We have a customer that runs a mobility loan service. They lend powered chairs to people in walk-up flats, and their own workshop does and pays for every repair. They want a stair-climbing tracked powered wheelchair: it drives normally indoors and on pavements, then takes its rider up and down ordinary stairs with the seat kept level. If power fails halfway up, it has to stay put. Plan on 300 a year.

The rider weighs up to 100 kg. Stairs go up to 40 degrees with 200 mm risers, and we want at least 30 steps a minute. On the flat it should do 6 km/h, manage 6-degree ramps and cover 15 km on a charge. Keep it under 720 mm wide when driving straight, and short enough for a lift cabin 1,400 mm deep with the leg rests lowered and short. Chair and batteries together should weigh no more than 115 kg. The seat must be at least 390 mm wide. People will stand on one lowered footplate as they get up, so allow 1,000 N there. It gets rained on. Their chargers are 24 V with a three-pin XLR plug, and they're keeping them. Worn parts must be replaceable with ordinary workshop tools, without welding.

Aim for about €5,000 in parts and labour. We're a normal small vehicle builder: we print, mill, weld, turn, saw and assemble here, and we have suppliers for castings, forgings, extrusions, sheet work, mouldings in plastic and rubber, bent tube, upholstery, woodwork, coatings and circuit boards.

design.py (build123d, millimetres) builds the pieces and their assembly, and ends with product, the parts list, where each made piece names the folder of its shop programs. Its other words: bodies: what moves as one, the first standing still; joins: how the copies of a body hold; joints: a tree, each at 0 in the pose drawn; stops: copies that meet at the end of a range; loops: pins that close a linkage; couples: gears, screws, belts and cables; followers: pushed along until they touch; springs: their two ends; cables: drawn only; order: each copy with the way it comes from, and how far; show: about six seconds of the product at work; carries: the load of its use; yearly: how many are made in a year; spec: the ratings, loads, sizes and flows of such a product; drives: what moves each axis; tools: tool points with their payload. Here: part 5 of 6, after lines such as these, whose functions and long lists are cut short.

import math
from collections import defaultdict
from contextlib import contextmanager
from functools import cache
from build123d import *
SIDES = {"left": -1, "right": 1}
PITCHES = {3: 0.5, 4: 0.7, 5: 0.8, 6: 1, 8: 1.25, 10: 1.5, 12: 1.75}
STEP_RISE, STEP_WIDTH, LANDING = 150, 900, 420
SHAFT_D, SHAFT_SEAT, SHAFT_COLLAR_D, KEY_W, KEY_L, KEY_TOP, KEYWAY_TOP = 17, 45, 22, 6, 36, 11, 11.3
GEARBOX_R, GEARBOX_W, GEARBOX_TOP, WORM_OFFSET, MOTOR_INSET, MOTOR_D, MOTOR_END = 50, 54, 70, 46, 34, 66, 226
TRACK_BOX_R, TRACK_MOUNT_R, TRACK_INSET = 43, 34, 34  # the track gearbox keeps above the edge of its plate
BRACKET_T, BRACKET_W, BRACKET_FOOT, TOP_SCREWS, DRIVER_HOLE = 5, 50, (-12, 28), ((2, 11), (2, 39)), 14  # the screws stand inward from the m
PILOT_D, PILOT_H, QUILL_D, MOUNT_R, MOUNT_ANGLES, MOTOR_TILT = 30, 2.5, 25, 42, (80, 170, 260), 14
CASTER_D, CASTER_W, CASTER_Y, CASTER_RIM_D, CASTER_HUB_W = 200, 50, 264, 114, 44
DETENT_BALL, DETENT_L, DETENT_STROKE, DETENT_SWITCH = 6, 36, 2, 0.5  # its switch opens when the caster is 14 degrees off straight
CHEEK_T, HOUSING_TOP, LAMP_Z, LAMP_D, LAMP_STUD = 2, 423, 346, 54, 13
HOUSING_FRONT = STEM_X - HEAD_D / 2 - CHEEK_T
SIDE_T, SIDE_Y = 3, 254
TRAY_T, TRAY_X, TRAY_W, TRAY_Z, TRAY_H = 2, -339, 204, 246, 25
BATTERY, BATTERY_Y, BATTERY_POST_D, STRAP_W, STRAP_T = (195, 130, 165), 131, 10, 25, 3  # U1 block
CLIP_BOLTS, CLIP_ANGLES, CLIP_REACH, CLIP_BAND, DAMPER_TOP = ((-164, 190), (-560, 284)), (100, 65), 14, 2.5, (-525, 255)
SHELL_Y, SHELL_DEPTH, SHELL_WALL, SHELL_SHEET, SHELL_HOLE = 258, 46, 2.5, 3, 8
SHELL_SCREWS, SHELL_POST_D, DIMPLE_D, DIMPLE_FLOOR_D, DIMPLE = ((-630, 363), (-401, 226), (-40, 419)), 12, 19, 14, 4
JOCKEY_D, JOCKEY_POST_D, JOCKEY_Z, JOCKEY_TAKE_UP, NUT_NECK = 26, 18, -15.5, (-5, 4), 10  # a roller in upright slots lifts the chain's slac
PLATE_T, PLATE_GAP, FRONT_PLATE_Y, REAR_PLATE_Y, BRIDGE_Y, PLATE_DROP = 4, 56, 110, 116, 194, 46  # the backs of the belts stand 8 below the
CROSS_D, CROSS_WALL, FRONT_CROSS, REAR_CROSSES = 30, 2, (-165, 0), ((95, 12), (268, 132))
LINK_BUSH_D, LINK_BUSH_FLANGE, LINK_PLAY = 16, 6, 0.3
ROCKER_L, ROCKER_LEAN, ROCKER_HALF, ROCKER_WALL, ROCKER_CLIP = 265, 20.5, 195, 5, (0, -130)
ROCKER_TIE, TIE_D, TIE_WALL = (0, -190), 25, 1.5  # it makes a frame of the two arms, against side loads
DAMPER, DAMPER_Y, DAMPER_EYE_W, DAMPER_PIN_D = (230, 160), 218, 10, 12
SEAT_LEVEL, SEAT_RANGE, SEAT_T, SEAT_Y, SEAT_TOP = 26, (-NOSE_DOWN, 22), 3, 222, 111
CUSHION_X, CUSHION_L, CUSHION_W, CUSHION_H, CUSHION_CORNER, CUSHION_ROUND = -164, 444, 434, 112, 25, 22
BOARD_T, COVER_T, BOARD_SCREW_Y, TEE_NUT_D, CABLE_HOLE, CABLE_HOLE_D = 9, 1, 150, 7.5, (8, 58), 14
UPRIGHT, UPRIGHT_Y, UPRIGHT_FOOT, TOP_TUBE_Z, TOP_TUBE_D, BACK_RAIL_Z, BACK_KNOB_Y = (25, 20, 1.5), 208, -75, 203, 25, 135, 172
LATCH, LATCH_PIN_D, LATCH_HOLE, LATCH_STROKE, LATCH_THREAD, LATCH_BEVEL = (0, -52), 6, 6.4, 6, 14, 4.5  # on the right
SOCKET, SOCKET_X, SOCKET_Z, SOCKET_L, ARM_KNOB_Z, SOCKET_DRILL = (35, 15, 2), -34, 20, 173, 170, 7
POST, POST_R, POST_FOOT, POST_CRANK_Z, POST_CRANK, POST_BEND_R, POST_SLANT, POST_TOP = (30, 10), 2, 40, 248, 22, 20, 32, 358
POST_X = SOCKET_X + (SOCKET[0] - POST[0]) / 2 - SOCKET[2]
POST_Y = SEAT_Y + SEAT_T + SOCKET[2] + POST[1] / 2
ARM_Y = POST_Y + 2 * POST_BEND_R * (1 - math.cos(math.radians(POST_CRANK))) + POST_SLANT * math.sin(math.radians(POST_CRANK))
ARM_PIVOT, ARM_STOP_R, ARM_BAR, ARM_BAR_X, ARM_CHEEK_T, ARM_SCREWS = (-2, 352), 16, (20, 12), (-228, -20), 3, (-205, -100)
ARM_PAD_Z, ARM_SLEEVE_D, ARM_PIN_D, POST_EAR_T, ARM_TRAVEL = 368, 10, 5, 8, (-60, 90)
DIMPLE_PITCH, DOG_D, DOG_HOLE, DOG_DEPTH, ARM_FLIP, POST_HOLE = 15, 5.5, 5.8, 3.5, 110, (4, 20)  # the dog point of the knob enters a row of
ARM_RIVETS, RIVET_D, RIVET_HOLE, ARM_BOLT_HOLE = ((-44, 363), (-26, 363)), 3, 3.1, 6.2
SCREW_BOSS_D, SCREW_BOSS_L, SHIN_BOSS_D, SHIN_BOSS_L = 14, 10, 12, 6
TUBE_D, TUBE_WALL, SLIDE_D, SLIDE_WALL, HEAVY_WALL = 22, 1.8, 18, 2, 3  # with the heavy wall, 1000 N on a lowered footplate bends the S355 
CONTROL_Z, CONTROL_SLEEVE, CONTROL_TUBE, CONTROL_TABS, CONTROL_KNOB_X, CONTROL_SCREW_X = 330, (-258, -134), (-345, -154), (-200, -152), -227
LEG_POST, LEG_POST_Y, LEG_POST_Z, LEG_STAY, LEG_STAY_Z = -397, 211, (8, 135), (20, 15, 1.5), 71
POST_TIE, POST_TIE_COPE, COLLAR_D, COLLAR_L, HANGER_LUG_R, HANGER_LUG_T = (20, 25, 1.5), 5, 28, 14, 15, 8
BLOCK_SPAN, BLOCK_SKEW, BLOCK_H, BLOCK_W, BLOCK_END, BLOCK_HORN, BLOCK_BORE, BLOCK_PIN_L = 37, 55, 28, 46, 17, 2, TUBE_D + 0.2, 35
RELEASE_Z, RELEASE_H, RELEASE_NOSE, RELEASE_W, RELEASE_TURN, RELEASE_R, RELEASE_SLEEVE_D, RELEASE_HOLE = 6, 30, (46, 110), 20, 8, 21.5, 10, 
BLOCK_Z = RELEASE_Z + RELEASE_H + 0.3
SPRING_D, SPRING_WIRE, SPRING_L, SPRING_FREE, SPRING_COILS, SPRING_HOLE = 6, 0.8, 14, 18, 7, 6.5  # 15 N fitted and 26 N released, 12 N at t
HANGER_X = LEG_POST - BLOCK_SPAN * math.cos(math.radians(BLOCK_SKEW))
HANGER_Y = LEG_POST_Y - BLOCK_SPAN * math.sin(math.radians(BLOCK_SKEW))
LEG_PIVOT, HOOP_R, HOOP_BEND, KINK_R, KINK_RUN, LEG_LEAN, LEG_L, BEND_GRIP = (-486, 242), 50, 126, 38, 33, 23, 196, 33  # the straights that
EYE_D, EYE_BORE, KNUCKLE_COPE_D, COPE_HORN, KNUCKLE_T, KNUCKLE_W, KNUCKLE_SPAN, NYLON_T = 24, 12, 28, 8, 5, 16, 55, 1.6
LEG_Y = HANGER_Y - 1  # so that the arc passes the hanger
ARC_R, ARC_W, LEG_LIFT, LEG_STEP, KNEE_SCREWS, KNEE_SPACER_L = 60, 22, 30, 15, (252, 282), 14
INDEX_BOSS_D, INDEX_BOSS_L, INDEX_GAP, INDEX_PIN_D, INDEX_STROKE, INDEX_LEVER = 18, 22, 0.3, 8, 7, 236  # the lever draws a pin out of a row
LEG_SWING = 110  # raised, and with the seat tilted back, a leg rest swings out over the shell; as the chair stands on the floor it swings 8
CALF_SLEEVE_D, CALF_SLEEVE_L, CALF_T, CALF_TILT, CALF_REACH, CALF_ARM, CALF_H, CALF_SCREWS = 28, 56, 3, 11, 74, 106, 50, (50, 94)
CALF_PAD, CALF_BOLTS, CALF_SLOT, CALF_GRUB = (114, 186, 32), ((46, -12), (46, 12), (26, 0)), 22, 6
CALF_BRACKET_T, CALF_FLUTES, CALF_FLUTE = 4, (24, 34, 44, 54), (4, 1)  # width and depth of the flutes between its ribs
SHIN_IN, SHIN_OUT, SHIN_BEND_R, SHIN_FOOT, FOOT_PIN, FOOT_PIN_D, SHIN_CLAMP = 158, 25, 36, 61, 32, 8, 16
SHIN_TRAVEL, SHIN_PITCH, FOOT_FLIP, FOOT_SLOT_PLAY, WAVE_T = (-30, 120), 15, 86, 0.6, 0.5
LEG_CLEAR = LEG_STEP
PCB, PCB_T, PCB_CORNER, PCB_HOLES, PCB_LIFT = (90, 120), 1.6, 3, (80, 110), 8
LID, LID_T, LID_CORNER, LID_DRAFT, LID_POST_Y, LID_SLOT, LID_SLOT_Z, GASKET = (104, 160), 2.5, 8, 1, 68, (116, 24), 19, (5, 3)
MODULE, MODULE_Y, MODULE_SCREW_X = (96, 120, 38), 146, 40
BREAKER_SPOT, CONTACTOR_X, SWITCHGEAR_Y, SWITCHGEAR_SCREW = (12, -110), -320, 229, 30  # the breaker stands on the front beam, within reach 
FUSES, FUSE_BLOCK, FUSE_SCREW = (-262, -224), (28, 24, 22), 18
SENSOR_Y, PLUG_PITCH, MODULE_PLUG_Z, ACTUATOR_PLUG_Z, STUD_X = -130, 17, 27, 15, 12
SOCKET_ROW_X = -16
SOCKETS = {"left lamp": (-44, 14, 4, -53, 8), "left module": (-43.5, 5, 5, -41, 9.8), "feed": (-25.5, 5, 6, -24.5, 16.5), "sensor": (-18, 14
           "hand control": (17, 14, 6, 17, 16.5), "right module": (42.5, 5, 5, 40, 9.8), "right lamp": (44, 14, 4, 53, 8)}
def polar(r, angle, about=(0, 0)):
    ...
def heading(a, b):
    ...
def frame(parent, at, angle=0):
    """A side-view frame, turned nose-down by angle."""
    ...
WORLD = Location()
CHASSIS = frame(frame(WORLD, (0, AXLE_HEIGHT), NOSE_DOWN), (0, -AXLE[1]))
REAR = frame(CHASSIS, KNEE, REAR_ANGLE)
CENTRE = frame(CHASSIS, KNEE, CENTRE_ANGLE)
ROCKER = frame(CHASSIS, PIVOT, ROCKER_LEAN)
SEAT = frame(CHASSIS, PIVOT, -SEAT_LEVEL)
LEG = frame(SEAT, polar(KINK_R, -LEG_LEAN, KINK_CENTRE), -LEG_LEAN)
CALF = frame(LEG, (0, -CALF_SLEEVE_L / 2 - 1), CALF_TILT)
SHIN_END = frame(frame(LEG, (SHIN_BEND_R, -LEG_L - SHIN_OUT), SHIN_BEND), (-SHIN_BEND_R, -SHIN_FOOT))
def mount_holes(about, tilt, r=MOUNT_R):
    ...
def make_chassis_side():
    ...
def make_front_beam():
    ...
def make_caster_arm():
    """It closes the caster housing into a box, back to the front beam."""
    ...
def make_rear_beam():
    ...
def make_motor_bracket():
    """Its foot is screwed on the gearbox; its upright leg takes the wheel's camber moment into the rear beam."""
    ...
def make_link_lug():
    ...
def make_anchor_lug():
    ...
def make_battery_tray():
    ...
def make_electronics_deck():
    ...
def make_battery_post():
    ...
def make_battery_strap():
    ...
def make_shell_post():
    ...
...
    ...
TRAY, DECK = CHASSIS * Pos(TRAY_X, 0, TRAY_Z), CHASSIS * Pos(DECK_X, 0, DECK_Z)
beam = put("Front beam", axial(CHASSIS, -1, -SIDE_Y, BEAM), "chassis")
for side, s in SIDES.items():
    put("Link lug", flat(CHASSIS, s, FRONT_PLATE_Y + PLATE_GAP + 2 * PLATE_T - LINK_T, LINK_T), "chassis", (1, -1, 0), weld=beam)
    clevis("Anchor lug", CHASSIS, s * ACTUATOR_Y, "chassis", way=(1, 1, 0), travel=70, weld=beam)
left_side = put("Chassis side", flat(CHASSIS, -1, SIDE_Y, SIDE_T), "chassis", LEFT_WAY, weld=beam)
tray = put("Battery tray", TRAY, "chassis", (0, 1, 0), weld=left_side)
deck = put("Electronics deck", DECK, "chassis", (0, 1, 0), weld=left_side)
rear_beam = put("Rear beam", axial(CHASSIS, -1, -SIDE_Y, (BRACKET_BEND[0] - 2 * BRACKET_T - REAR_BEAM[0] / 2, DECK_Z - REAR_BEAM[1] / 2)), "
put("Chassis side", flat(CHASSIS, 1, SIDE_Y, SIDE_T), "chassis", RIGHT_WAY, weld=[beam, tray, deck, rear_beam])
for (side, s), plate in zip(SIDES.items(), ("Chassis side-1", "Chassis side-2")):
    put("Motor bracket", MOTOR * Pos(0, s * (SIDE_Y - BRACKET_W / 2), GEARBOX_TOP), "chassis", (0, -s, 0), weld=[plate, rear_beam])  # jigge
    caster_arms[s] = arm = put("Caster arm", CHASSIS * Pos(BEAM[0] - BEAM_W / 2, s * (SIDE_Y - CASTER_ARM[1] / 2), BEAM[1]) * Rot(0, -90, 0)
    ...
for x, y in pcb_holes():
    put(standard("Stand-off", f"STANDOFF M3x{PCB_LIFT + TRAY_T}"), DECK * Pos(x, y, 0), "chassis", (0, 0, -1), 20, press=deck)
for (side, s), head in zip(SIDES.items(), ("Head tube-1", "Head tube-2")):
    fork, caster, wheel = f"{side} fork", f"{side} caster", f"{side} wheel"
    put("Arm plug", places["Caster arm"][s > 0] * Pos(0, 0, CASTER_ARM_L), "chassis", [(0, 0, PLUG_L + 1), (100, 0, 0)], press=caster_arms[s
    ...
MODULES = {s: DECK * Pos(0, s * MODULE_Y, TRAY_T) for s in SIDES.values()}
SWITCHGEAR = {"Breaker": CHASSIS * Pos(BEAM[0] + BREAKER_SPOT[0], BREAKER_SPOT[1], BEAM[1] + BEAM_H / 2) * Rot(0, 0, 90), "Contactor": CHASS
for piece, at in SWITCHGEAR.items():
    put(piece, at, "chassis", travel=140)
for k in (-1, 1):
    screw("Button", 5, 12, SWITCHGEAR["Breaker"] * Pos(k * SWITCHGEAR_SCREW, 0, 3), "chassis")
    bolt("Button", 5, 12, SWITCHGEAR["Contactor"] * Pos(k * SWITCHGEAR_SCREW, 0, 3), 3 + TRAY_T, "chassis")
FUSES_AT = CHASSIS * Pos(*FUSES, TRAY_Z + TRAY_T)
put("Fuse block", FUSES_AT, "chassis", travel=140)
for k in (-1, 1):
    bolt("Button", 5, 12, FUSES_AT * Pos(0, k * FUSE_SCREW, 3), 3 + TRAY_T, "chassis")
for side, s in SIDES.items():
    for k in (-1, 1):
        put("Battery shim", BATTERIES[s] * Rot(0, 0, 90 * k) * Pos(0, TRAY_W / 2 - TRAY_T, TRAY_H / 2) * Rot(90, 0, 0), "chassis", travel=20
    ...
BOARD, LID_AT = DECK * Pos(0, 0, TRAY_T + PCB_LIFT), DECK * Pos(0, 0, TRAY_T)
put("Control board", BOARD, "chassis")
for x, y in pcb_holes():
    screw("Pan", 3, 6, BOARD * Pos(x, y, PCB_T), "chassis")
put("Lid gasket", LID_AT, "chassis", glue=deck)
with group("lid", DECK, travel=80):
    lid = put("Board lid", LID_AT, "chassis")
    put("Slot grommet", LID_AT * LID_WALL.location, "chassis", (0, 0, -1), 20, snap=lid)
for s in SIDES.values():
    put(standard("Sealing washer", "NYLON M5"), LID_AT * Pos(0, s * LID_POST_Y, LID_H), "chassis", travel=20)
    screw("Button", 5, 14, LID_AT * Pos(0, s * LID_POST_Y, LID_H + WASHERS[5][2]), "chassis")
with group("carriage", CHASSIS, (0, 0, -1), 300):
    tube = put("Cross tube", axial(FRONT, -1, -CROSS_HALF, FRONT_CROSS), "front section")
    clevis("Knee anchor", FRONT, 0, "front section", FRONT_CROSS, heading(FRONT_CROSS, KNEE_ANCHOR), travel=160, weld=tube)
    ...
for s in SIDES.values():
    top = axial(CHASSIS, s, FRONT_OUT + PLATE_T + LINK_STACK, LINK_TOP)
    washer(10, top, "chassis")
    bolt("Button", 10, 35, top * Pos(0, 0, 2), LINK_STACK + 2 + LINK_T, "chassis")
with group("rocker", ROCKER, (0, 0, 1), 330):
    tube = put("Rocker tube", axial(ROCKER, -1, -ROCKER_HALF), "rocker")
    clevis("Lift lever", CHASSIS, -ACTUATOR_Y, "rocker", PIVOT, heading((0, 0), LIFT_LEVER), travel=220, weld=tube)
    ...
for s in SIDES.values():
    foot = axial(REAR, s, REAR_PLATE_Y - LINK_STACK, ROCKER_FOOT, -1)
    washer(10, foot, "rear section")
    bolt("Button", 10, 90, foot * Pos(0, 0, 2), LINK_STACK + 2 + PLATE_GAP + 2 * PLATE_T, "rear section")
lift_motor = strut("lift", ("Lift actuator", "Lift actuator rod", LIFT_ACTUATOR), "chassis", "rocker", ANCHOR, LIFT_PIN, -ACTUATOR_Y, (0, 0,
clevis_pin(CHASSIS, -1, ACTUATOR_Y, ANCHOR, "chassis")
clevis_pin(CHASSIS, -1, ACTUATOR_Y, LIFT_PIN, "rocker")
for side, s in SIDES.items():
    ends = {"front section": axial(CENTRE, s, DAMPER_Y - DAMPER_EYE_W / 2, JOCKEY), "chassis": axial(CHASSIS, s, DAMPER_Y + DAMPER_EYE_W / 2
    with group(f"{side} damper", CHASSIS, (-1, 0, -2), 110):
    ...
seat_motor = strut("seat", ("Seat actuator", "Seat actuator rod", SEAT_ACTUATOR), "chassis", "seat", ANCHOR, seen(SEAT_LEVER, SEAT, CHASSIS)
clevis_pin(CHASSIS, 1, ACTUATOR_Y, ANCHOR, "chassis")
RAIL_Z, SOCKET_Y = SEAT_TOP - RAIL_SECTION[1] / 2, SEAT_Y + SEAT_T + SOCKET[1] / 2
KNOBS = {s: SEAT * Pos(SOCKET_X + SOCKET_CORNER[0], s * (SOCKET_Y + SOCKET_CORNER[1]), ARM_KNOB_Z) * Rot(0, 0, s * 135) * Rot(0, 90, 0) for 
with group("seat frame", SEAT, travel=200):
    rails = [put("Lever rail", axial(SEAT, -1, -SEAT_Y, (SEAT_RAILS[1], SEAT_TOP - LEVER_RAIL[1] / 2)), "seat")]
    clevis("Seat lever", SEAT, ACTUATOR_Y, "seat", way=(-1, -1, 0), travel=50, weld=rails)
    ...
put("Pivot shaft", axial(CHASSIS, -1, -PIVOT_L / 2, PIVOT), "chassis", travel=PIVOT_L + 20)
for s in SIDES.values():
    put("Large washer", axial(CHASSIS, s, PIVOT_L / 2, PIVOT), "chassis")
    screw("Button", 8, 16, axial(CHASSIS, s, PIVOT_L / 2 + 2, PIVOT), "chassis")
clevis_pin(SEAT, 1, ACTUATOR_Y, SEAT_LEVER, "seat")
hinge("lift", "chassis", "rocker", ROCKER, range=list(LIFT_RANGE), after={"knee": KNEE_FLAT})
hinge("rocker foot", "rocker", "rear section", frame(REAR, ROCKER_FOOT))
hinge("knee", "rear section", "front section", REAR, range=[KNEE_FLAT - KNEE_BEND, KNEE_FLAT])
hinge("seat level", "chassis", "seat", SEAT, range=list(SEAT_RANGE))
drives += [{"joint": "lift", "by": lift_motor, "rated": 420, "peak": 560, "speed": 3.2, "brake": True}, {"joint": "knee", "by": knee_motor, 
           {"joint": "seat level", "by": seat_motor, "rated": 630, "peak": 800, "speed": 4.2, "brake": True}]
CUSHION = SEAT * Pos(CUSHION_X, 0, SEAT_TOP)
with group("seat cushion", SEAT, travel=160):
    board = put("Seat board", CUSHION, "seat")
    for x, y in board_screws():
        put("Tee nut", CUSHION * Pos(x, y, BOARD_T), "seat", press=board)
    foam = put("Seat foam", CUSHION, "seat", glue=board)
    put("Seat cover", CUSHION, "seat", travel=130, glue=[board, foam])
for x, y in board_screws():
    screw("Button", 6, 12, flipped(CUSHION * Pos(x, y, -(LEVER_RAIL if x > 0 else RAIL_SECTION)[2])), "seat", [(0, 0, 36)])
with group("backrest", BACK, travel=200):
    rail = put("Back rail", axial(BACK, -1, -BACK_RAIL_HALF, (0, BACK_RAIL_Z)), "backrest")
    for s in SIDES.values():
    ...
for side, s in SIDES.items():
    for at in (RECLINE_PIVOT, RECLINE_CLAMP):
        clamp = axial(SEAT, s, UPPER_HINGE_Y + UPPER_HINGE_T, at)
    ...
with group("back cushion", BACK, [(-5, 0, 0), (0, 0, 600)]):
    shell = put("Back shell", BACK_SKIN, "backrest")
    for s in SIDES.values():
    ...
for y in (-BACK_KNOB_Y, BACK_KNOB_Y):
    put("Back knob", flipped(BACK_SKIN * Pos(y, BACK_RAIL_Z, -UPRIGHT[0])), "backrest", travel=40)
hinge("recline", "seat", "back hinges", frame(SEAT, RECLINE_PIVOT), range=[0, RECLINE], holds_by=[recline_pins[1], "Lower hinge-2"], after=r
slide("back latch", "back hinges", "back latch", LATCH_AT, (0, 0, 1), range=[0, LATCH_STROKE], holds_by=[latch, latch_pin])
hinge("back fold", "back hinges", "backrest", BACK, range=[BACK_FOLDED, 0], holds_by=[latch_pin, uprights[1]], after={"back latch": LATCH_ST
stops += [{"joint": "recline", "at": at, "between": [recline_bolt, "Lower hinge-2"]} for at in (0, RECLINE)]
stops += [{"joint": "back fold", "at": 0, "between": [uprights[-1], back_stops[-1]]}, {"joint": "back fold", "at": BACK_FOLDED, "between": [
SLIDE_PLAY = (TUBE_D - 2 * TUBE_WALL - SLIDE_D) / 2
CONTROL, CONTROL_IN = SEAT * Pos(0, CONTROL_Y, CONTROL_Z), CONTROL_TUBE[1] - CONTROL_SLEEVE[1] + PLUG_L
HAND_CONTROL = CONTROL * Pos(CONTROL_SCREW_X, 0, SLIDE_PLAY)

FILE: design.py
for side, s in SIDES.items():
    post, arm = f"{side} post", f"{side} arm"
    with group(arm, SEAT, travel=170):
        bar = put("Arm post", SEAT * Plane((POST_X, s * POST_Y, 0), x_dir=(0, s, 0), z_dir=(s, 0, 0)).location, post)
        ear = put("Post ear", flat(SEAT, s, ARM_Y - POST_EAR_T / 2, POST_EAR_T), post, (1, 0, 0), weld=bar)
        put("Arm sleeve", axial(SEAT, s, ARM_Y - ARM_BAR[1] / 2, ARM_PIVOT), arm)
        with group(f"{side} arm bar", SEAT):
            rest = put("Arm bar", SEAT * Pos(0, s * ARM_Y, POST_TOP), arm)
            cheeks = [put("Arm cheek", flat(SEAT, s, y, ARM_CHEEK_T), arm, outward(s * k), weld=rest) for y, k in ((ARM_Y - ARM_BAR[1] / 2 - ARM_CHEEK_T, -1), (ARM_Y + ARM_BAR[1] / 2, 1))]
            for at in ARM_RIVETS:
                put(standard("Rivet", f"RIVET {RIVET_D}x{ARM_BAR[1] + 2 * ARM_CHEEK_T}", finish="zinc steel"), axial(SEAT, s, ARM_Y + ARM_BAR[1] / 2 + ARM_CHEEK_T, at), arm, travel=24)
            if s > 0:
                tabs = [put("Control tab", flat(SEAT, s, ARM_Y + ARM_BAR[1] / 2, ARM_CHEEK_T, (x, 0)), arm, outward(s), weld=rest) for x in CONTROL_TABS]
                tube = put("Control sleeve", CONTROL, arm, (0, 1, 0), weld=tabs)
                put("Screw boss", flipped(CONTROL * Pos(CONTROL_KNOB_X, 0, -TUBE_D / 2)), arm, weld=tube)
                end_plug = put("Tube plug", CONTROL * Pos(CONTROL_SLEEVE[1], 0, 0) * Rot(0, 90, 0), arm, press=tube)
        outside = axial(SEAT, s, ARM_Y + ARM_BAR[1] / 2 + ARM_CHEEK_T, ARM_PIVOT)
        screw("Button", 6, 30, flipped(outside, -ARM_BAR[1] - 2 * ARM_CHEEK_T), arm)
        washer(6, outside, arm)
        nut(6, outside * Pos(0, 0, WASHERS[6][2]), arm)
        pin = put(standard("Stop pin", f"ISO2338 {ARM_PIN_D}x18"), axial(SEAT, s, ARM_Y - ARM_BAR[1] / 2 - ARM_CHEEK_T, (ARM_PIVOT[0] + ARM_STOP_R, ARM_PIVOT[1])), arm, press=cheeks)
        put("Arm pad", SEAT * Pos(0, s * ARM_Y, ARM_PAD_Z), arm)
        for x in ARM_SCREWS:
            screw("Button", 5, 30, flipped(SEAT * Pos(x, s * ARM_Y, POST_TOP)), arm)
    reach = POST_R - math.dist(SOCKET_CORNER, (POST_X - SOCKET_X + POST_CORNER[0], POST_Y - SOCKET_Y + POST_CORNER[1]))
    seat = KNOBS[s] * Pos(0, 0, reach - DOG_DEPTH - (DOG_HOLE - DOG_D) / 2 / math.tan(math.radians(59)) + INDEX_STUD)
    knob_copy = put("Index knob", seat, f"{side} arm knob", travel=25)
    knob_out = screw_joint(f"{side} arm knob", "seat", seat, 8, INDEX_STUD)
    slide(f"{side} arm height", "seat", post, SEAT * Pos(POST_X, s * POST_Y, ARM_KNOB_Z), (0, 0, 1), range=list(ARM_TRAVEL), comes_out=True, holds_by=[knob_copy, bar], after=knob_out)
    hinge(f"{side} arm flip", post, arm, axial(SEAT, s, ARM_Y, ARM_PIVOT), range=[0, ARM_FLIP], holds_by="hand")
    stops += [{"joint": f"{side} arm flip", "at": 0, "between": [rest, bar]}, {"joint": f"{side} arm flip", "at": ARM_FLIP, "between": [pin, ear]}, {"joint": f"{side} arm height", "at": ARM_TRAVEL[0], "between": [bar, f"Arm socket {side}-1"]}]
with group("hand control", SEAT, (-1, 0, 0), 110):
    tube = put("Control tube", CONTROL * Pos(0, 0, SLIDE_PLAY), "hand control")
    put("Slide plug", CONTROL * Pos(CONTROL_TUBE[0], 0, SLIDE_PLAY) * Rot(0, -90, 0), "hand control", press=tube)
    unit = put("Hand control", HAND_CONTROL, "hand control")
    stick = with_last("Joystick", HAND_CONTROL * STICK_AT, "joystick")
    screw("Button", 6, 30, flipped(HAND_CONTROL, -SLIDE_D / 2), "hand control")
knob_copy = put("Clamp knob", flipped(CONTROL * Pos(CONTROL_KNOB_X, 0, SLIDE_PLAY - SLIDE_D / 2 - KNOB_STUD)), "right arm", travel=25)
slide("control reach", "right arm", "hand control", CONTROL * Pos(CONTROL_KNOB_X, 0, 0), (-1, 0, 0), range=[CONTROL_IN, 60], comes_out=True, holds_by=[knob_copy, tube])
stops.append({"joint": "control reach", "at": CONTROL_IN, "between": [tube, end_plug]})
joints.append({"name": "joystick", "type": "ball", "on": "hand control", "moves": "joystick", "at": point(HAND_CONTROL * STICK_AT), "axis": direction(HAND_CONTROL * STICK_AT, (0, 0, 1)), "range": [-14, 14], "holds_by": [unit, stick]})

# Leg rests
ARC_Y = LEG_Y - TUBE_D / 2
KNEE_PAD = frame(SEAT, [(a + b) / 2 for a, b in zip(*knee_screws())], heading(*knee_screws()))
for side, s in SIDES.items():
    swing, release, index, leg, shin, foot = (f"{side} {name}" for name in ("hanger", "release", "index", "leg", "shin", "footplate"))
    stand = SEAT * Pos(HANGER_X, s * HANGER_Y, 0) * Rot(0, 0, s * BLOCK_SKEW)
    with group(leg, SEAT, [(0, 0, 13), (-90, -2 * s, 0)]):
        tube = put("Leg tube", flat(SEAT, s, LEG_Y, 0), leg)
        arc = put("Leg arc", flat(SEAT, s, ARC_Y - KNUCKLE_T, KNUCKLE_T), leg, outward(-s), 20, weld=tube)
        put("Knuckle cheek", flat(SEAT, s, ARC_Y + TUBE_D, KNUCKLE_T), leg, outward(s), 20, weld=tube)
        band = LEG * Pos(0, s * LEG_Y, -CALF_SLEEVE_L - 1) * Rot(0, 0, 90 * s)
        collar = put("Calf sleeve", band, leg, (0, 0, -1), LEG_L, weld=tube)
        screw("Button", 5, 5, band * Pos(TUBE_D / 2 + 5, 0, CALF_SLEEVE_L - CALF_GRUB) * Rot(0, 90, 0), leg)
        bracket = axial(CALF, s, LEG_Y - CALF_SLEEVE_D / 2, out=-1)
        put("Calf bracket", bracket, leg, weld=collar)
        clamp = LEG * Pos(0, s * LEG_Y, SHIN_CLAMP - LEG_L) * Rot(0, 90, 0)
        put("Shin boss", clamp * Pos(0, 0, TUBE_D / 2), leg, weld=tube)
        carrier, pad_y = bracket * Pos(0, 0, -CALF_T), LEG_Y - CALF_SLEEVE_D / 2 + CALF_T - sum(CALF_SCREWS) / 2
        put("Calf carrier", carrier, leg, (1, 0, 0))
        for x, y in CALF_BOLTS:
            bolt("Button", 6, 16, flipped(carrier * Pos(x, y, 0)), CALF_T + CALF_BRACKET_T, leg)
        put("Calf pad", CALF * Plane((CALF_REACH - CALF_T, s * pad_y, 0), x_dir=(0, 1, 0), z_dir=(1, 0, 0)).location, leg, (0, 0, -1), 20)
        for z in CALF_SCREWS:
            screw("Button", 6, 14, carrier * Pos(CALF_REACH, 0, z) * Rot(0, 90, 0), leg)
        index_at, top_stop_at = axial(SEAT, s, ARC_Y + INDEX_GAP, index_hole(0), angle=INDEX_LEVER), axial(SEAT, s, ARC_Y + INDEX_GAP, polar(TOP_STOP_R, INDEX_ANGLE, LEG_PIVOT))
        with group(swing, SEAT, (1, 0, 0), 100):
            bow = put(f"Hanger {side}", flat(SEAT, s, HANGER_Y, 0), swing)
            put("Hanger eye", axial(SEAT, s, ARC_Y + LINK_PLAY / 2, LEG_PIVOT), swing, (-1, 0, 0), 30, weld=bow)
            put("Hanger lug", stand * Pos(BLOCK_SPAN, 0, SEAT_TOP + COLLAR_L), swing, (1, 0, 0), 30, weld=bow)
            boss = put("Index boss", index_at, swing, travel=30, weld=bow)
            put("Screw boss", top_stop_at, swing, travel=30, weld=boss)
            put("Knuckle sleeve", axial(SEAT, s, ARC_Y, LEG_PIVOT), leg, travel=30)
            put("Hanger plug", flipped(stand, LEG_POST_Z[0]), swing, travel=20, press=bow)
            block = put("Hanger block", stand * Pos(0, 0, BLOCK_Z), swing, (0, 0, -1))
            put(standard("Block pin", f"ISO2338 {FOOT_PIN_D}x{BLOCK_PIN_L}"), stand * Pos(-BLOCK_END, 0, BLOCK_PIN_AT[1]) * Rot(0, 90, 0), swing, (0, 0, -1), 45, press=bow)
        bolt("Button", 8, 45, axial(SEAT, s, ARC_Y + TUBE_D + KNUCKLE_T, LEG_PIVOT), TUBE_D + 2 * KNUCKLE_T, leg)
        top_stop = put(standard("Set screw", "ISO4026 M8x16"), top_stop_at * Pos(0, 0, SCREW_BOSS_L), swing, travel=20)
        low_stop, _ = bolt("Cap", 8, 16, axial(SEAT, s, ARC_Y, index_hole(-LEG_STEP)), KNUCKLE_T, leg)
        for at in knee_screws():
            put("Knee spacer", axial(SEAT, s, ARC_Y - KNUCKLE_T, at, -1), leg, travel=20)
        put("Knee pad", axial(KNEE_PAD, s, ARC_Y - KNUCKLE_T - KNEE_SPACER_L) * Rot(0, 0, 90 + 90 * s), leg, (0, 0, -1), 20)
        for at in knee_screws():
            screw("Button", 5, 30, axial(SEAT, s, ARC_Y, at), leg)
        plunger = put("Index body", index_at * Pos(0, 0, INDEX_BOSS_L), swing, travel=35)
        index_pin = with_last("Index lever", index_at * Pos(0, 0, INDEX_BOSS_L), index)
        with group(shin, LEG, (0, 0, -1), SHIN_IN + 10):
            inner = put("Shin tube", flat(LEG, s, LEG_Y, 0, (-SLIDE_PLAY, 0)), shin)
            end = LEG * Pos(-SLIDE_PLAY, s * LEG_Y, 0) * LEG.inverse() * SHIN_END
            put("Shin plug", flipped(end), shin, travel=20, press=inner)
            pin = end * Pos(0, 0, FOOT_PIN) * Rot(0, 0, 90 + 90 * s)
            plate = put("Footplate", pin * Pos(FOOT_SLOT_PLAY / 2, 0, 0), foot, (0, 0, -1))
            wave = put(standard("Wave washer", "DIN137 M8"), pin * Pos(SLIDE_D / 2, 0, 0) * Rot(0, 90, 0), shin, (0, -1, 0), 30)
            put(standard("Footplate pin", f"ISO2338 {FOOT_PIN_D}x80"), pin * Pos(-40, 0, 0) * Rot(0, 90, 0), shin, travel=95, press=inner)
        through = flipped(clamp, -TUBE_D / 2)
        grip = screw("Button", 6, 30, through, f"{side} shin screw")
    lever_at, spring_at = stand * Pos(0, 0, RELEASE_Z + RELEASE_H / 2) * Rot(90 - 90 * s, 0, 0), stand * Pos(SPRING_SEAT, -s * RELEASE_R, RELEASE_Z + RELEASE_H / 2) * Rot(0, 90, 0)
    keeper = stand * Pos(0, -s * RELEASE_R, RELEASE_Z)
    with group(release, SEAT, (0, 0, -1), 35):
        pawl = put("Release lever", lever_at * Pos(0, 0, -RELEASE_H / 2), release)
        coil = put("Release spring", spring_at, release, travel=35)
        limit = put("Release sleeve", keeper, swing, (0, 0, -1), 35)
    put("End washer", flipped(keeper), swing, travel=10)
    screw("Button", 6, 45, flipped(keeper, -2), swing)
    springs.append({"copy": coil, "from": [release, point(spring_at)], "to": [swing, point(spring_at, z=SPRING_L)]})
    hinge(release, swing, release, lever_at, direction(lever_at, (0, 0, 1)), range=[0, RELEASE_TURN])
    hinge(f"{side} leg swing", "seat", swing, stand * Pos(BLOCK_SPAN, 0, SEAT_TOP), direction(SEAT, (0, 0, -s)), range=[0, LEG_SWING], holds_by=[pawl, catches[s]], after={release: RELEASE_TURN, index: INDEX_STROKE, f"{side} leg lift": LEG_LIFT})
    slide(index, swing, index, index_at, (0, 0, 1), range=[0, INDEX_STROKE], holds_by=[plunger, index_pin])
    shin_free = screw_joint(f"{side} shin screw", leg, through, 6, 26)
    hinge(f"{side} leg lift", swing, leg, axial(SEAT, s, LEG_Y, LEG_PIVOT), range=[0, LEG_LIFT], holds_by=[index_pin, arc], after={index: INDEX_STROKE})
    slide(f"{side} leg length", leg, shin, LEG * Pos(0, s * LEG_Y, -LEG_L), (0, 0, -1), range=list(SHIN_TRAVEL), comes_out=True, holds_by=[grip, inner], after={**shin_free, index: INDEX_STROKE, f"{side} leg lift": LEG_CLEAR})
    hinge(f"{side} foot flip", shin, foot, pin, direction(pin, (1, 0, 0)), range=[0, FOOT_FLIP], holds_by=[wave, plate])
    stops += [{"joint": f"{side} leg lift", "at": 0, "between": [low_stop, boss]}, {"joint": f"{side} leg lift", "at": LEG_LIFT, "between": [top_stop, arc]}]
    stops += [{"joint": release, "at": at, "between": [pawl, limit]} for at in (0, RELEASE_TURN)]
    stops += [{"joint": f"{side} leg swing", "at": 0, "between": [bow, post_tie]}, {"joint": f"{side} leg swing", "at": LEG_SWING, "between": [block, stays[s]]}]
    stops += [{"joint": f"{side} foot flip", "at": 0, "between": [plate, inner]}, {"joint": f"{side} foot flip", "at": FOOT_FLIP, "between": [plate, tube]}, {"joint": f"{side} leg length", "at": SHIN_TRAVEL[0], "between": [inner, tube]}]

# Side shells
for side, s in SIDES.items():
    put(f"Side shell {side}", axial(CHASSIS, s, SHELL_Y), "chassis", travel=90)
    for at in SHELL_SCREWS:
        put(standard("Shell washer", "NYLON M6", finish="black plastic"), axial(CHASSIS, s, SHELL_Y + SHELL_DEPTH - DIMPLE, at), "chassis", travel=20)
        screw("Button", 5, 14, axial(CHASSIS, s, SHELL_Y + SHELL_DEPTH - DIMPLE + NYLON_T, at), "chassis")
put("Stair", WORLD, "chassis", (0, 1, 0), STEP_WIDTH)




def lead(body, at, place, way=None):
    """A point of a cable, in the frame at; way is the direction in which the cable runs there."""
    return body, Vector(*point(at, *place)), Vector(*direction(at, way)) if way else None


def along(body, at, *spots):
    return [lead(body, at, spot[:3], spot[3:] or None) for spot in spots]


def cable(d, colour, *leads):
    through = []
    for k, (body, place, way) in enumerate(leads):
        way = way or ((leads[k + 1][1] - place).normalized() + (place - leads[k - 1][1]).normalized()).normalized()
        through.append([body, [round(v, 2) for v in place], [round(v, 3) for v in way]])
    return {"d": d, "finish": f"{colour} rubber", "through": through}


def on_chassis(*spots):
    return along("chassis", CHASSIS, *spots)


def terminal(s, front, way=(0, 0, 1)):
    return lead("chassis", TRAY, (-TERMINAL_X if front else TERMINAL_X, s * (BATTERY_Y + TERMINAL_Y), TRAY_T + BATTERY[2] - 4), way)


def stud(piece, k, way):
    return lead("chassis", SWITCHGEAR[piece], (k * STUD_X, 0, {"Breaker": BREAKER, "Contactor": CONTACTOR}[piece][2] + 8), way)


def module_plug(s, k, way=1):
    """Counted from the outside: wheel motor, track motor, the two supply poles, bus."""
    return lead("chassis", MODULES[s], (-MODULE[0] / 2 - 8, s * (2 - k) * PLUG_PITCH, MODULE_PLUG_Z), (way, 0, 0))


def actuator_plug(s, k):
    """The lower plugs of a module: -1 is the inner one."""
    return lead("chassis", MODULES[s], (-MODULE[0] / 2 - 8, s * k * PLUG_PITCH / 2, ACTUATOR_PLUG_Z), REARWARD)


def under_rocker(s):
    """Behind the battery and under the rocker's tube, to a module."""
    return [*on_chassis((-222, s * 74, 292), (-200, s * 124, 292), (-150, s * 137, 294, *REARWARD), (-104, s * 137, 304)), actuator_plug(s, -1)]


def near_pole(s):
    return [*on_chassis((-232, s * 199, 312), (-190, s * 156, 304), (-150, s * 148, 304, *REARWARD)), module_plug(s, 2)]


def far_pole(s, z):
    """Across the chassis behind the batteries."""
    return [*on_chassis((-229, -s * 180, z, 0, s, 0), (-229, s * 60, z, 0, s, 0), (-198, s * 121, 314), (-150, s * 127, 305, *REARWARD)), module_plug(s, 3)]


def fuse_way(x, y, way):
    return lead("chassis", FUSES_AT, (x, y, FUSE_BLOCK[2]), way)


def board_plug(name):
    """Through the lid's seal into the top of its plug."""
    y, height, _, socket_y, plug_h = SOCKETS[name]
    return along("chassis", BOARD, (-LID[0] / 2 - 4, y, height, *REARWARD), (-LID[0] / 2 + 4, y, height, *REARWARD), (SOCKET_ROW_X, socket_y, PCB_T + plug_h - 1, *REARWARD))


def reverse(*leads):
    return [(body, place, -way if way else None) for body, place, way in reversed(leads)]


# Supply rails
#   24 V battery rail: two 12 V 33 Ah blocks in series, through the 70 A breaker, which is also the isolator, to the contactor, 16 mm2
#   24 V drive rail, 70 A: from the contactor to each power module, and from each module back to the battery, 10 mm2
#   24 V control rail: from the breaker's side of the contactor, through 10 A in the fuse block, the feed cable and 7.5 A on the board, to the hand control; the 5 A charger feeds back through it
#   switched rail: from the hand control's on/off switch, through 2 A on the board, to the board, the modules' logic, the sensor and the lamps; switched off, the chair draws nothing
#   control return: from the battery through the fuse block and the feed cable, 1.5 mm2; the modules' bus cables have no ground core, so no motor current reaches the board
#   stop line: the switched rail, through the hand control's stop key to the contactor's coil; opening it cuts all seven motors and drops the four brakes
#   3.3 V, 0.5 A: from the board's step-down converter
# Loads
#   wheel motor 250 W (50 A peak) with its brake (0.5 A): channel 1 of the power module on its side, 2 x 2.5 + 2 x 0.5 mm2
#   track motor 300 W (40 A peak) with its brake (0.5 A) and encoder: channel 2 and the encoder input of the power module on its side, 2 x 2.5 + 2 x 0.5 + 4 x 0.14 mm2
#   lift actuator (left module), seat and knee actuators (right module), 6, 10 and 2.8 A, with their potentiometers: 12 A actuator channels, 2 x 1.5 + 3 x 0.25 mm2
#   hand control with its switch, stop key and charging socket (6 cores), power modules (3 cores) and seat tilt sensor (4 cores): the board's CAN sockets, each kind of a size of its own
#   lamps, 1 W each, and contactor coil, 4 W: the board's two low-side switches; the coil's pair runs in the feed cable as far as the fuse block
#   caster switches, closed while a caster stands within 14 degrees of straight: each plugs into the lamp on its housing, whose cable has a third core to an input of the board
# Leads end in crimped rings under rubber boots, or in keyed plugs, and are tied where they pass a frame; boots and ties are not drawn
DOWN, REARWARD = (0, 0, -1), (1, 0, 0)
LOOP_CENTRE, LOOP_R, LOOP_Y = (34, 86), 26, 241  # the hand control's lead slides in its ties, and draws on this loop when the arm is raised or the control slid out
service_loop = [(x, LOOP_Y + 2 * (4 - k), z, dx, -0.05, dz) for k in range(5) for (x, z), (dx, dz) in [(polar(LOOP_R, 180 + 90 * k, LOOP_CENTRE), polar(1, 270 + 90 * k))]]
cables = [
    cable(8, "red", terminal(-1, True, (-1, 0, 0)), *on_chassis((-476, -148, 407), (-520, -106, 405)), stud("Breaker", 1, (0, 1, 0))),
    cable(8, "red", stud("Breaker", -1, (0, -1, 0)), *on_chassis((-524, -136, 388), (-470, -196, 344), (-410, -226, 312), (-364, -229, 296, 1, 0, -0.2)), stud("Contactor", -1, REARWARD)),
    cable(7, "red", stud("Contactor", 1, (1, 0.3, 0.1)), *on_chassis((-272, -214, 297)), *near_pole(-1)),
    cable(7, "red", stud("Contactor", 1, (0.5, 1, 0.3)), *on_chassis((-292, -208, 308), (-258, -209, 333, 1, 0, 0.3)), *far_pole(1, 338)),
    cable(8, "black", terminal(-1, False), *on_chassis((-261, -144, 436, 0, 1, 0), (-261, 144, 436, 0, 1, 0)), *reverse(terminal(1, False))),
    cable(7, "black", terminal(1, True, (0.2, 1, 0)), *on_chassis((-394, 211, 392, 0.7, 0.15, -0.7), (-339, 212.5, 346, 1, 0, -0.5)), *near_pole(1)),
    cable(7, "black", terminal(1, True, (0.2, 1, 0.15)), *on_chassis((-388, 210, 403, 1, 0.1, -0.6), (-339, 212.5, 366, 1, 0, -0.5), (-260, 209, 352, *REARWARD)), *far_pole(-1, 352)),
    cable(4, "black", terminal(1, True, (0, 1, 0.3)), *on_chassis((-394, 208, 414, 1, 0.1, -0.2), (-339, 214.5, 381, 1, 0, -0.5), (-260, 208, 364, *REARWARD), (-232, 176, 362, 0, -1, 0), (-232, -182, 362, 0, -1, 0), (-236, -206, 336), (-246, -215, 304)), fuse_way(7, -6, DOWN)),
    cable(4, "red", stud("Contactor", -1, (0.5, -0.4, 1)), *on_chassis((-300, -242, 310, *REARWARD)), fuse_way(-7, -6, DOWN)),
    cable(4, "black", lead("chassis", SWITCHGEAR["Contactor"], (CONTACTOR[0] / 2, FUSES[1] + SWITCHGEAR_Y, 16), REARWARD), lead("chassis", FUSES_AT, (-FUSE_BLOCK[0] / 2, 0, 16), REARWARD)),
    cable(6, "black", fuse_way(7, 6, (0, 0, 1)), *on_chassis((-240, -212, 296), (-218, -172, 326), (-206, -84, 320), (-188, -38, 300), (-150, -25, 298, *REARWARD)), *board_plug("feed")),
    cable(6, "black", lead("lift case", places["Lift actuator"][0], FOOT_LEAD, (-1, 0, 0)), *on_chassis((-548, -18, 288, 0, 0.7, -0.7), (-524, -4, 274, *REARWARD), (-440, -4, 280), (-262, -14, 286)), *under_rocker(-1)),
    cable(6, "black", lead("seat case", places["Seat actuator"][0], FOOT_LEAD, (-1, 0, 0)), *along("seat case", places["Seat actuator"][0], (-4, -20, 54, 0, -1, 0), (16, -40, 50, *REARWARD), (150, -32, 30)),
          *on_chassis((-300, 0, 340), (-246, 22, 304)), *under_rocker(1)),
    cable(6, "black", lead("knee case", places["Knee actuator"][0], CAP_LEAD, REARWARD), *along("front section", CENTRE, (-130, 20, 84), (-60, 33, 82), (8, 35, 88, *REARWARD), (56, 32, 64)),
          *along("rear section", REAR, (92, 28, 42), (140, 26, 36, *REARWARD), (176, 52, 26, 0, 1, 0)), *along("rocker", ROCKER, (14, 78, -ROCKER_L + 12, 0.2, 0, 1), (20, 78, ROCKER_TIE[1], 0, 0, 1), (22, 72, -60)),
          *on_chassis((-106, 104, 358, 0.1, 1, 0.1), (-100, 146, 330)), actuator_plug(1, 1)),
    cable(4, "black", lead("seat", SENSOR, (0, -13, 7), (0, -1, 0)), *along("seat", SEAT, (26, -84, 70)), *on_chassis((-88, -56, 356), (-90, -22, 332)), *board_plug("sensor")),
    cable(6, "black", lead("hand control", HAND_CONTROL, CONTROL_LEAD, (1, 0, -0.3)), *along("right arm", SEAT, (-240, 270, 353), (-170, 272, 349), (-70, 271, 349), (6, 274, 353, *REARWARD), (30, 268, 332, 0, -0.3, -1)),
          *along("right post", SEAT, (8, 256, 306), (-6, 244, 270)), *along("seat", SEAT, (-6, 246, 200), *service_loop, (CABLE_HOLE[0], SEAT_Y + SEAT_T, CABLE_HOLE[1], 0, -1, 0), (14, 120, 58), (20, 64, 50)),
          *on_chassis((-92, 22, 342)), *board_plug("hand control"))]

for side, s in SIDES.items():
    motor_lead = (MOTOR_LEAD[0], -s * MOTOR_LEAD[1])
    clips = [lead("chassis", axial(CHASSIS, s, SIDE_Y, at, -1, angle), (CLIP_REACH, 0, 5), (0, -s, 0)) for at, angle in zip(CLIP_BOLTS, CLIP_ANGLES)]
    cables += [
        cable(8, "black", lead("chassis", places[f"Wheel gearmotor {side}"][0], (*motor_lead, -MOTOR_INSET), REARWARD), *on_chassis((-112, s * 198, 298)), module_plug(s, 0)),
        cable(8, "black", lead("front section", places[f"Track gearmotor {side}"][0], (*motor_lead, -TRACK_INSET), REARWARD), *along("front section", CENTRE, (-130, s * 48, 60), (-60, s * 48, 74), (8, s * 48, 86, *REARWARD), (56, s * 45, 64)),
              *along("rear section", REAR, (92, s * 41, 48), (126, s * 38, 46, *REARWARD), (160, s * 62, 36, 0, s, 0)), *along("rocker", ROCKER, (14, s * 91, -ROCKER_L + 28, 0.2, 0, 1), (20, s * 93, ROCKER_TIE[1], 0, 0, 1), (ROCKER_CLIP[0] + CLIP_REACH, s * (ARM_OF_ROCKER_Y - 4.5 - CLIP_BAND), ROCKER_CLIP[1], 0, 0, 1), (18, s * 84, -56)),
              *on_chassis((-112, s * 108, 348, 0.1, s, 0.1), (-98, s * 150, 342)), module_plug(s, 1)),
        cable(5, "black", module_plug(s, 4, -1), *on_chassis((-78, s * 92, 328, 0, -s, 0), (-78, s * 62, 320, 0, -s, 0)), *board_plug(f"{side} module")),
        cable(3, "black", lead("chassis", places["Detent body"][s > 0], (0, 0, DETENT_L), (0, 0, 1)), *on_chassis((-698, s * 270, 308, 0, s * 0.3, 1), (-722, s * 278, 346), (-752, s * 277, 355)),
              lead("chassis", CHASSIS, (HOUSING_FRONT + LAMP_STUD, s * (CASTER_Y + 3), LAMP_Z + 2), (-1, 0, 0))),
        cable(4, "black", lead("chassis", CHASSIS, (HOUSING_FRONT + LAMP_STUD, s * CASTER_Y, LAMP_Z), REARWARD), *on_chassis((-756, s * 256, 347), (-735, s * 248, 334), (-712, s * 247, 314), (-680, s * 247, 313), (-608, s * 249, 311)), clips[1],
              *on_chassis((-505, s * 249, 274), (-440, s * 249, 238), (-260, s * 249, 226)), clips[0],
              *on_chassis((-134, s * 251.5, 215), (-121, s * 255.3, 242), (-108, s * 251, 270), (-92, s * 236, 292), (-76, s * 204, 312), (-72, s * 180, 344), (-76, s * 68, 338, 0, -s, -0.2)), *board_plug(f"{side} lamp"))]

STEEL, STRONG, BAR, ALLOY, BRONZE = "mild steel S235", "structural steel S355", "free-cutting steel 11SMnPb30", "aluminium 6061-T6", "phosphor bronze"
BLACK, GREY, ZINC = "#19191b paint", "#3a3838 paint", "zinc steel"
MADE = [
    (STEEL, BLACK, ["Chassis side", "Rear beam", "Motor bracket", "Caster arm", "Link lug", "Anchor lug", "Battery tray", "Electronics deck", "Battery post", "Battery strap", "Shell post", "Damper post", "Housing cheek", "Housing front", "Head tube",
                    "Front inner plate", "Bridge plate", "Bridge boss", "Rear inner plate", "Cross tube", "Knee anchor", "Knee lever", "Tension block", "Tension bar",
                    "Rocker tube", "Rocker tie", "Lift lever", "Calf carrier"]),
    (STRONG, BLACK, ["Front beam", "Carriage link", "Rocker arm"]),
    (STEEL, GREY, ["Seat side", "Seat rail", "Seat boss", "Seat lever", "Arm socket left", "Arm socket right", "Screw boss", "Leg stay", "Post tie", "Upper hinge left", "Upper hinge right", "Upright", "Back rail", "Rail sleeve", "Top tube",
                   "Post ear", "Arm cheek", "Control tab", "Control sleeve", "Control tube", "Post catch", "Index boss", "Shin boss", "Calf sleeve", "Calf bracket"]),
    (STRONG, GREY, ["Lever rail", "Arm post", "Arm bar", "Leg post", "Hanger left", "Hanger right", "Hanger eye", "Hanger lug", "Knuckle cheek", "Leg arc", "Leg tube", "Shin tube"]),
    ("steel C45", "blackened steel", ["Track shaft", "Pivot shaft", "Knee trunnion"]),
    ("alloy steel 42CrMo4", "blackened steel", ["Caster stem", "Stem sleeve"]),  # bar that comes quenched and tempered
    (BAR, ZINC, ["Stem washer", "Caster spacer", "Caster sleeve", "Wheel hub", "Idler axle", "Pulley axle", "Middle axle", "Bridge post", "Jockey post", "Drive sleeve", "Shaft washer", "Clevis pin", "Back stop", "Fold axle", "Damper spacer", "Release sleeve"]),
    (ALLOY, "aluminium", ["Drive pulley", "Front pulley", "Middle pulley", "Hub cap", "Link spacer", "Knee spacer"]),
    (ALLOY, GREY, ["Hanger block", "Release lever", "Lower hinge"]),
    (ALLOY, BLACK, ["Front outer plate", "Outer tension block", "Rear outer plate", "Motor plate", "Motor boss"]),
    ("aluminium 5052-H32", BLACK, ["Back shell", "Back board", "Headrest ear"]),
    ("ABS", "black plastic", ["Board lid"]),
    ("aluminium A356", BLACK, ["Caster fork"]),
    (BRONZE, "bronze", ["Pivot bush", "Knee bush", "Link bush", "Fold bush", "Arm sleeve", "Knuckle sleeve"]),
    ("stainless steel 304", "steel", ["Release spring"]),
    ("acetal (POM)", "black plastic", ["Idler", "Middle idler", "Jockey roller", "Pivot spacer"]),
    ("HDPE", "black plastic", ["Long rail", "Short rail", "Tail rail", "Middle rail"]),
    ("ABS", "#4b4849 paint", ["Side shell left", "Side shell right"]),
    ("plywood", "plywood", ["Seat board"]),
    ("foam", "grey foam", ["Seat foam", "Back foam"]),
    ("fabric", "#474244 fabric", ["Seat cover", "Back cover"]),
    ("FR4", "green", ["Control board"])]


def thread(d, start, end, male=False):
    return {"male": male, "d": d, "pitch": PITCHES[d], "from": list(start), "to": list(end)}


def unit(name, finish, material, grams, *threads):
    return {"bought": name, "finish": finish, "material": material, "grams": grams, **({"threads": list(threads)} if threads else {})}


def ribbed(size):
    return {**unit(f"split ribbed tube plug {size}", PLASTIC, "HDPE", 2), "flexible": True}


def top_threads(s):
    return [thread(6, (x, -s * GEARBOX_TOP, -inset), (x, -s * (GEARBOX_TOP - 14), -inset)) for x, inset in TOP_SCREWS]


def gearbox_threads(s, r):
    return [thread(6, (x, -s * y, 0), (x, -s * y, -14)) for x, y in mount_holes((0, 0), 0, r)]


WHEEL_MOTOR = "wheelchair gear motor 24 V 250 W, 4200 rpm, 32:1, with 2 N m power-off brake and freewheel lever"
TRACK_MOTOR = "helical-worm gear motor 24 V 300 W, 3300 rpm, 3:1 and 30:1, hollow shaft 17, with encoder and 2 N m power-off brake"
LIFT_UNIT = "linear actuator 24 V 6 A, 8000 N, 4 mm/s, stroke 110, self-locking, with end switches and potentiometer"
KNEE_UNIT = "linear actuator 24 V 2.8 A, 3000 N, 5 mm/s, stroke 80, self-locking, with end switches and potentiometer"
SEAT_UNIT = "linear actuator 24 V 10 A, 8000 N, 7 mm/s, stroke 110, self-locking up to 10000 N at rest, with end switches and potentiometer"
CONTROL_UNIT = "wheelchair hand control 24 V with self-centring joystick, display, on/off switch, mode and stop keys, lead socket and XLR charging socket"
DAMPER_UNIT = f"hydraulic damper 8/15, stroke {DAMPER[1]}, with dust sleeve"
LATCH_UNIT = f"spring latch M10 with a bevelled pin that does not turn, pin {LATCH_PIN_D}, stroke {LATCH_STROKE}"
INDEX_UNIT = f"cam-action spring index plunger M12 with lever, hardened pin {INDEX_PIN_D}, stroke {INDEX_STROKE}"
DETENT_UNIT = f"spring ball plunger M10 x {DETENT_L}, ball {DETENT_BALL}, stroke {DETENT_STROKE}, 60 to 110 N, with locking patch and a sealed limit switch 24 V that opens at {DETENT_SWITCH}"
STAIR_GRAMS = 30000
PAD, PLASTIC, RUBBER = "#3d3a3b plastic", "#232325 plastic", "#2b2929 rubber"
BOUGHT = {
    "Rear tyre": unit("wheelchair tyre 330 x 64, solid", RUBBER, "rubber NR", 1500),
    "Rear rim": {**unit("five-spoke wheelchair rim 8 in, four bolts on 64", "aluminium", "aluminium A356", 1150), "inside": BLACK},
    "Caster tyre": unit("caster tyre 200 x 50, filled with foam through its valve", RUBBER, "rubber NR", 600),
    "Caster rim": {**unit("split caster rim 4 in, for 608 bearings", "aluminium", "aluminium A380", 360), "inside": BLACK},
    **{f"Wheel gearmotor {side}": unit(WHEEL_MOTOR, BLACK, "aluminium A380", 4600, *gearbox_threads(s, MOUNT_R), *top_threads(s)) for side, s in SIDES.items()},
    "Wheel shaft": unit(WHEEL_MOTOR, "steel", "steel C45", 180, thread(10, (0, 0, WHEEL_SHOULDER + SHAFT_SEAT + 14), (0, 0, WHEEL_SHOULDER + SHAFT_SEAT), True)),
    "Freewheel lever": unit(WHEEL_MOTOR, "red paint", STEEL, 40),
    **{f"Track gearmotor {side}": unit(TRACK_MOTOR, BLACK, "aluminium A380", 4400, *gearbox_threads(s, TRACK_MOUNT_R)) for side, s in SIDES.items()},
    "Hollow shaft": unit(TRACK_MOTOR, "steel", "steel C45", 110),
    **{key: unit(f"parallel key DIN 6885 A {KEY_W} x {KEY_W} x {length}", "steel", "steel C45", round(0.28 * length)) for key, (_, length) in KEY_SEATS.items()},
    "Knee shim": unit("shim ring DIN 988 35 x 45 x 0.5", "steel", "spring steel", 2),
    "Circlip": {**unit("circlip DIN 471 35 x 1.5", "blackened steel", "spring steel", 4), "flexible": True},
    "Front belt": unit("stair-climber track belt 50 x 1035, corded, 23 cleats, with guide lugs", RUBBER, "rubber NR", 935),
    "Middle belt": unit("stair-climber track belt 22 x 652.5, corded, 15 cleats", RUBBER, "rubber NR", 245),
    "Rear belt": unit("stair-climber track belt 50 x 1125, corded, 25 cleats, with guide lugs", RUBBER, "rubber NR", 1015),
    "Chain": unit("roller chain ISO 606 06B-1, 66 links", "blackened steel", "steel C45", 260),
    "Sprocket": unit("plate sprocket 06B-1, 28 teeth, bore 40, hardened", "steel", "steel C45", 165),
    "Lift actuator": unit(LIFT_UNIT, BLACK, ALLOY, 1500), "Lift actuator rod": unit(LIFT_UNIT, "steel", "stainless steel 304", 300),
    "Seat actuator": unit(SEAT_UNIT, BLACK, ALLOY, 1750), "Seat actuator rod": unit(SEAT_UNIT, "steel", "stainless steel 304", 325),
    "Knee actuator": unit(KNEE_UNIT, BLACK, ALLOY, 1310), "Knee actuator rod": unit(KNEE_UNIT, "steel", "stainless steel 304", 230),
    "Damper tube": unit(DAMPER_UNIT, BLACK, STEEL, 110), "Damper rod": unit(DAMPER_UNIT, "blackened steel", "steel C45", 130),
    "Battery": unit("sealed lead battery 12 V 33 Ah, size U1", PLASTIC, "ABS", 10200),
    "Power module": unit("wheelchair power module 24 V, 2 x 50 A peak, sealed, with brake outputs, encoder input, two 12 A actuator channels and CAN", "black anodised", ALLOY, 550),
    "Breaker": unit("sealed circuit breaker 70 A 24 V, switchable, manual reset", PLASTIC, "bakelite", 110),
    "Contactor": unit("main contactor 100 A, coil 24 V 4 W", PLASTIC, "bakelite", 220),
    "Fuse block": unit("sealed blade fuse block, 10 A, with three through terminals", PLASTIC, "PA6", 30),
    "Battery pad": unit("self-adhesive EPDM sponge strip 25 x 8", "black foam", "foam", 4), "Battery shim": unit("self-adhesive EPDM sponge strip 15 x 4", "black foam", "foam", 1),
    "Post sleeve": unit("EPDM sponge tube 9.5 x 18", "black foam", "foam", 1), "Lid gasket": unit("self-adhesive closed-cell EPDM sponge strip 5 x 3", "black foam", "foam", 1),
    "Latch body": unit(LATCH_UNIT, "blackened steel", BAR, 15, thread(10, (0, 0, 0), (0, 0, -LATCH_THREAD), True)), "Latch pin": unit(LATCH_UNIT, PLASTIC, "steel C45", 12),
    "Detent body": unit(DETENT_UNIT, "blackened steel", BAR, 16, thread(10, (0, 0, DETENT_L - 10), (0, 0, 0), True)), "Detent ball": unit(DETENT_UNIT, "steel", "bearing steel 100Cr6", 1),
    "Lamp": unit("LED lamp 24 V 1 W, 54 mm, on an M8 stud, with a three-pole through plug", "#d9d2cc plastic", "PC", 35, thread(8, (0, 0, 0), (0, 0, -LAMP_STUD), True)),
    "Tilt sensor": unit("inertial tilt sensor 24 V 0.5 W, CAN, potted", PLASTIC, "PA6", 25),
    "Slot grommet": unit("slit sealing grommet 116 x 24 for seven cables", "black rubber", "rubber EPDM", 18), "Grommet": unit("slit grommet 8 for a hole of 14", "black rubber", "rubber EPDM", 1),
    "Cable clip": unit("P-clip 5 mm", PLASTIC, "PA6", 1), "Wide clip": unit("P-clip 9 mm", PLASTIC, "PA6", 2),
    "Hand control": unit(CONTROL_UNIT, PAD, "PC-ABS", 480, thread(6, (0, 0, SLIDE_D / 2), (0, 0, 24))), "Joystick": unit(CONTROL_UNIT, PLASTIC, "PA6", 30),
    "Clamp knob": unit(f"knob screw M8 x {KNOB_STUD}", PAD, "PA6-GF30", 35, thread(8, (0, 0, 0), (0, 0, -KNOB_STUD), True)),
    "Index knob": unit(f"knob screw M8 x {INDEX_STUD} with dog point", PAD, "PA6-GF30", 36, thread(8, (0, 0, 0), (0, 0, DOG_L - INDEX_STUD), True)),
    "Back knob": unit(f"knob screw M6 x {BACK_KNOB_STUD}", PLASTIC, "PA6-GF30", 35, thread(6, (0, 0, 0), (0, 0, -BACK_KNOB_STUD), True)),
    "Index body": unit(INDEX_UNIT, "blackened steel", BAR, 17, thread(12, (0, 0, 0), (0, 0, -INDEX_BOSS_L), True)), "Index lever": unit(INDEX_UNIT, GREY, "steel C45", 48),
    "Slide nut": unit(f"T-slot nut M8, neck {NUT_NECK}", ZINC, "steel C45", 10, thread(8, (0, 0, 0.5 - PLATE_T), (0, 0, 6))),
    "Tee nut": unit("pronged tee nut M6", ZINC, "steel DC01", 4, thread(6, (0, 0, 1), (0, 0, -8))),
    "Large washer": unit("mudguard washer 8.4 x 35 x 2", ZINC, "steel DC01", 14), "End washer": unit("washer ISO 7094 6", ZINC, "steel DC01", 5),
    "Top plug": ribbed(TOP_TUBE_D), "Tube plug": ribbed(TUBE_D), "Slide plug": ribbed(SLIDE_D), "Cross plug": ribbed(CROSS_D),
    "Hanger plug": ribbed(f"{TUBE_D} x {HEAVY_WALL}"), "Shin plug": ribbed(f"{SLIDE_D} x {HEAVY_WALL}"), "Stay plug": ribbed("20 x 15"), "Arm plug": ribbed("35 x 15"), "Upright plug": ribbed("25 x 20"),
    "Post collar": unit("nylon collar 22 x 28 x 14", "white plastic", "PA6", 4),
    "Arm pad": unit("wheelchair arm pad 260 x 56, integral foam on a steel strip", PAD, "TPU", 260, *(thread(5, (x, 0, POST_TOP + ARM_BAR[0] - ARM_PAD_Z), (x, 0, POST_TOP + ARM_BAR[0] - ARM_PAD_Z + 13)) for x in ARM_SCREWS)),
    "Knee pad": unit("wheelchair knee pad 148 x 120", PAD, "TPU", 130, *(thread(5, (k * math.dist(*knee_screws()) / 2, 0, 0), (k * math.dist(*knee_screws()) / 2, 0, -12)) for k in (-1, 1))),
    "Calf pad": unit("wheelchair calf pad 186 x 114", PAD, "TPU", 220, *(thread(6, (k * (CALF_SCREWS[1] - CALF_SCREWS[0]) / 2, 0, 0), (k * (CALF_SCREWS[1] - CALF_SCREWS[0]) / 2, 0, -12)) for k in (-1, 1))),
    "Footplate": unit("flip-up wheelchair footplate", "#55504f plastic", "PA6-GF30", 300),
    "Stair": {"bought": "flight of three steps, 150 rise", "finish": "#9a928b paint", "material": "pine", "grams": STAIR_GRAMS, "prop": True}}

product = {
    "name": "Stair-climbing tracked power wheelchair",
    "yearly": 300,
    "pieces": {**{name: {"folder": name.lower().replace(" ", "_"), "material": material, "finish": finish} for material, finish, names in MADE for name in names}, **BOUGHT, **standard_parts},
    "bodies": bodies, "joins": joins, "joints": joints, "stops": stops, "loops": loops, "couples": couples, "followers": followers, "springs": springs, "drives": drives, "cables": cables, "order": order,
    "tools": [{"on": "Seat cover-1", "at": point(CUSHION, 40, 0, CUSHION_H), "payload_kg": 100}],
    "carries": [{"on": ["Seat board-1"], "newtons": 1000}],
    "spec": {"grams": 115000 + STAIR_GRAMS, "volts": 24},
    "show": [{"move": {"joystick.tilt": 12}, "seconds": 0.3},
             {"move": {"left track": 400, "right track": 400, "seat level": 14}, "seconds": 1.9, "steady": True},
             {"move": {"knee": 22, "lift": 3, "seat level": -8}, "seconds": 1.5},
             {"move": {"knee": 26, "lift": 0}, "seconds": 0.4},
             {"move": {"knee": 5, "lift": -8.5, "seat level": 0}, "seconds": 1.4},
             {"move": {"left wheel": -360, "right wheel": -360, "left caster": -594, "right caster": -594, "joystick.tilt": -12}, "seconds": 1, "steady": True}]}


def copies(piece, shape):
    return [at * shape for at in places[piece]]


if __name__ == "__main__":
    assembly = Compound(children=[
        *copies("Chassis side", make_chassis_side()),  # Chassis side
        *copies("Rear beam", make_rear_beam()),  # Rear beam
        *copies("Motor bracket", make_motor_bracket()),  # Motor bracket
        *copies("Caster arm", make_caster_arm()),  # Caster arm
        *copies("Link lug", make_link_lug()),  # Link lug
        *copies("Anchor lug", make_anchor_lug()),  # Anchor lug
        *copies("Battery tray", make_battery_tray()),  # Battery tray
        *copies("Electronics deck", make_electronics_deck()),  # Electronics deck
        *copies("Battery post", make_battery_post()),  # Battery post
        *copies("Battery strap", make_battery_strap()),  # Battery strap
        *copies("Shell post", make_shell_post()),  # Shell post
        *copies("Damper post", make_damper_post()),  # Damper post
        *copies("Housing cheek", make_housing_cheek()),  # Housing cheek
        *copies("Housing front", make_housing_front()),  # Housing front
        *copies("Head tube", make_head_tube()),  # Head tube
        *copies("Front inner plate", make_front_inner_plate()),  # Front inner plate
        *copies("Front outer plate", make_front_outer_plate()),  # Front outer plate
        *copies("Bridge plate", make_bridge_plate()),  # Bridge plate
        *copies("Bridge boss", make_bridge_boss()),  # Bridge boss
        *copies("Rear inner plate", make_rear_inner_plate()),  # Rear inner plate
        *copies("Cross tube", make_cross_tube()),  # Cross tube
        *copies("Knee anchor", make_knee_anchor()),  # Knee anchor
        *copies("Knee lever", make_knee_lever()),  # Knee lever
        *copies("Tension block", make_tension_block()),  # Tension block
        *copies("Outer tension block", make_outer_tension_block()),  # Outer tension block
        *copies("Tension bar", make_tension_bar()),  # Tension bar
        *copies("Rocker tube", make_rocker_tube()),  # Rocker tube
        *copies("Rocker tie", make_rocker_tie()),  # Rocker tie
        *copies("Lift lever", make_lift_lever()),  # Lift lever
        *copies("Calf carrier", make_calf_carrier()),  # Calf carrier
        *copies("Front beam", make_front_beam()),  # Front beam
        *copies("Carriage link", make_carriage_link()),  # Carriage link
        *copies("Rocker arm", make_rocker_arm()),  # Rocker arm
        *copies("Seat side", make_seat_side()),  # Seat side
        *copies("Seat rail", make_seat_rail()),  # Seat rail
        *copies("Lever rail", make_lever_rail()),  # Lever rail
        *copies("Seat boss", make_seat_boss()),  # Seat boss
        *copies("Seat lever", make_seat_lever()),  # Seat lever
        *copies("Arm socket left", make_arm_socket_left()),  # Arm socket left
        *copies("Arm socket right", make_arm_socket_right()),  # Arm socket right
        *copies("Screw boss", make_screw_boss()),  # Screw boss
        *copies("Leg stay", make_leg_stay()),  # Leg stay
        *copies("Post tie", make_post_tie()),  # Post tie
        *copies("Upper hinge left", make_upper_hinge_left()),  # Upper hinge left
        *copies("Upper hinge right", make_upper_hinge_right()),  # Upper hinge right
        *copies("Upright", make_upright()),  # Upright
        *copies("Back rail", make_back_rail()),  # Back rail
        *copies("Rail sleeve", make_rail_sleeve()),  # Rail sleeve
        *copies("Top tube", make_top_tube()),  # Top tube
        *copies("Post ear", make_post_ear()),  # Post ear
        *copies("Arm cheek", make_arm_cheek()),  # Arm cheek
        *copies("Control tab", make_control_tab()),  # Control tab
        *copies("Control sleeve", make_control_sleeve()),  # Control sleeve
        *copies("Control tube", make_control_tube()),  # Control tube
        *copies("Leg arc", make_leg_arc()),  # Leg arc
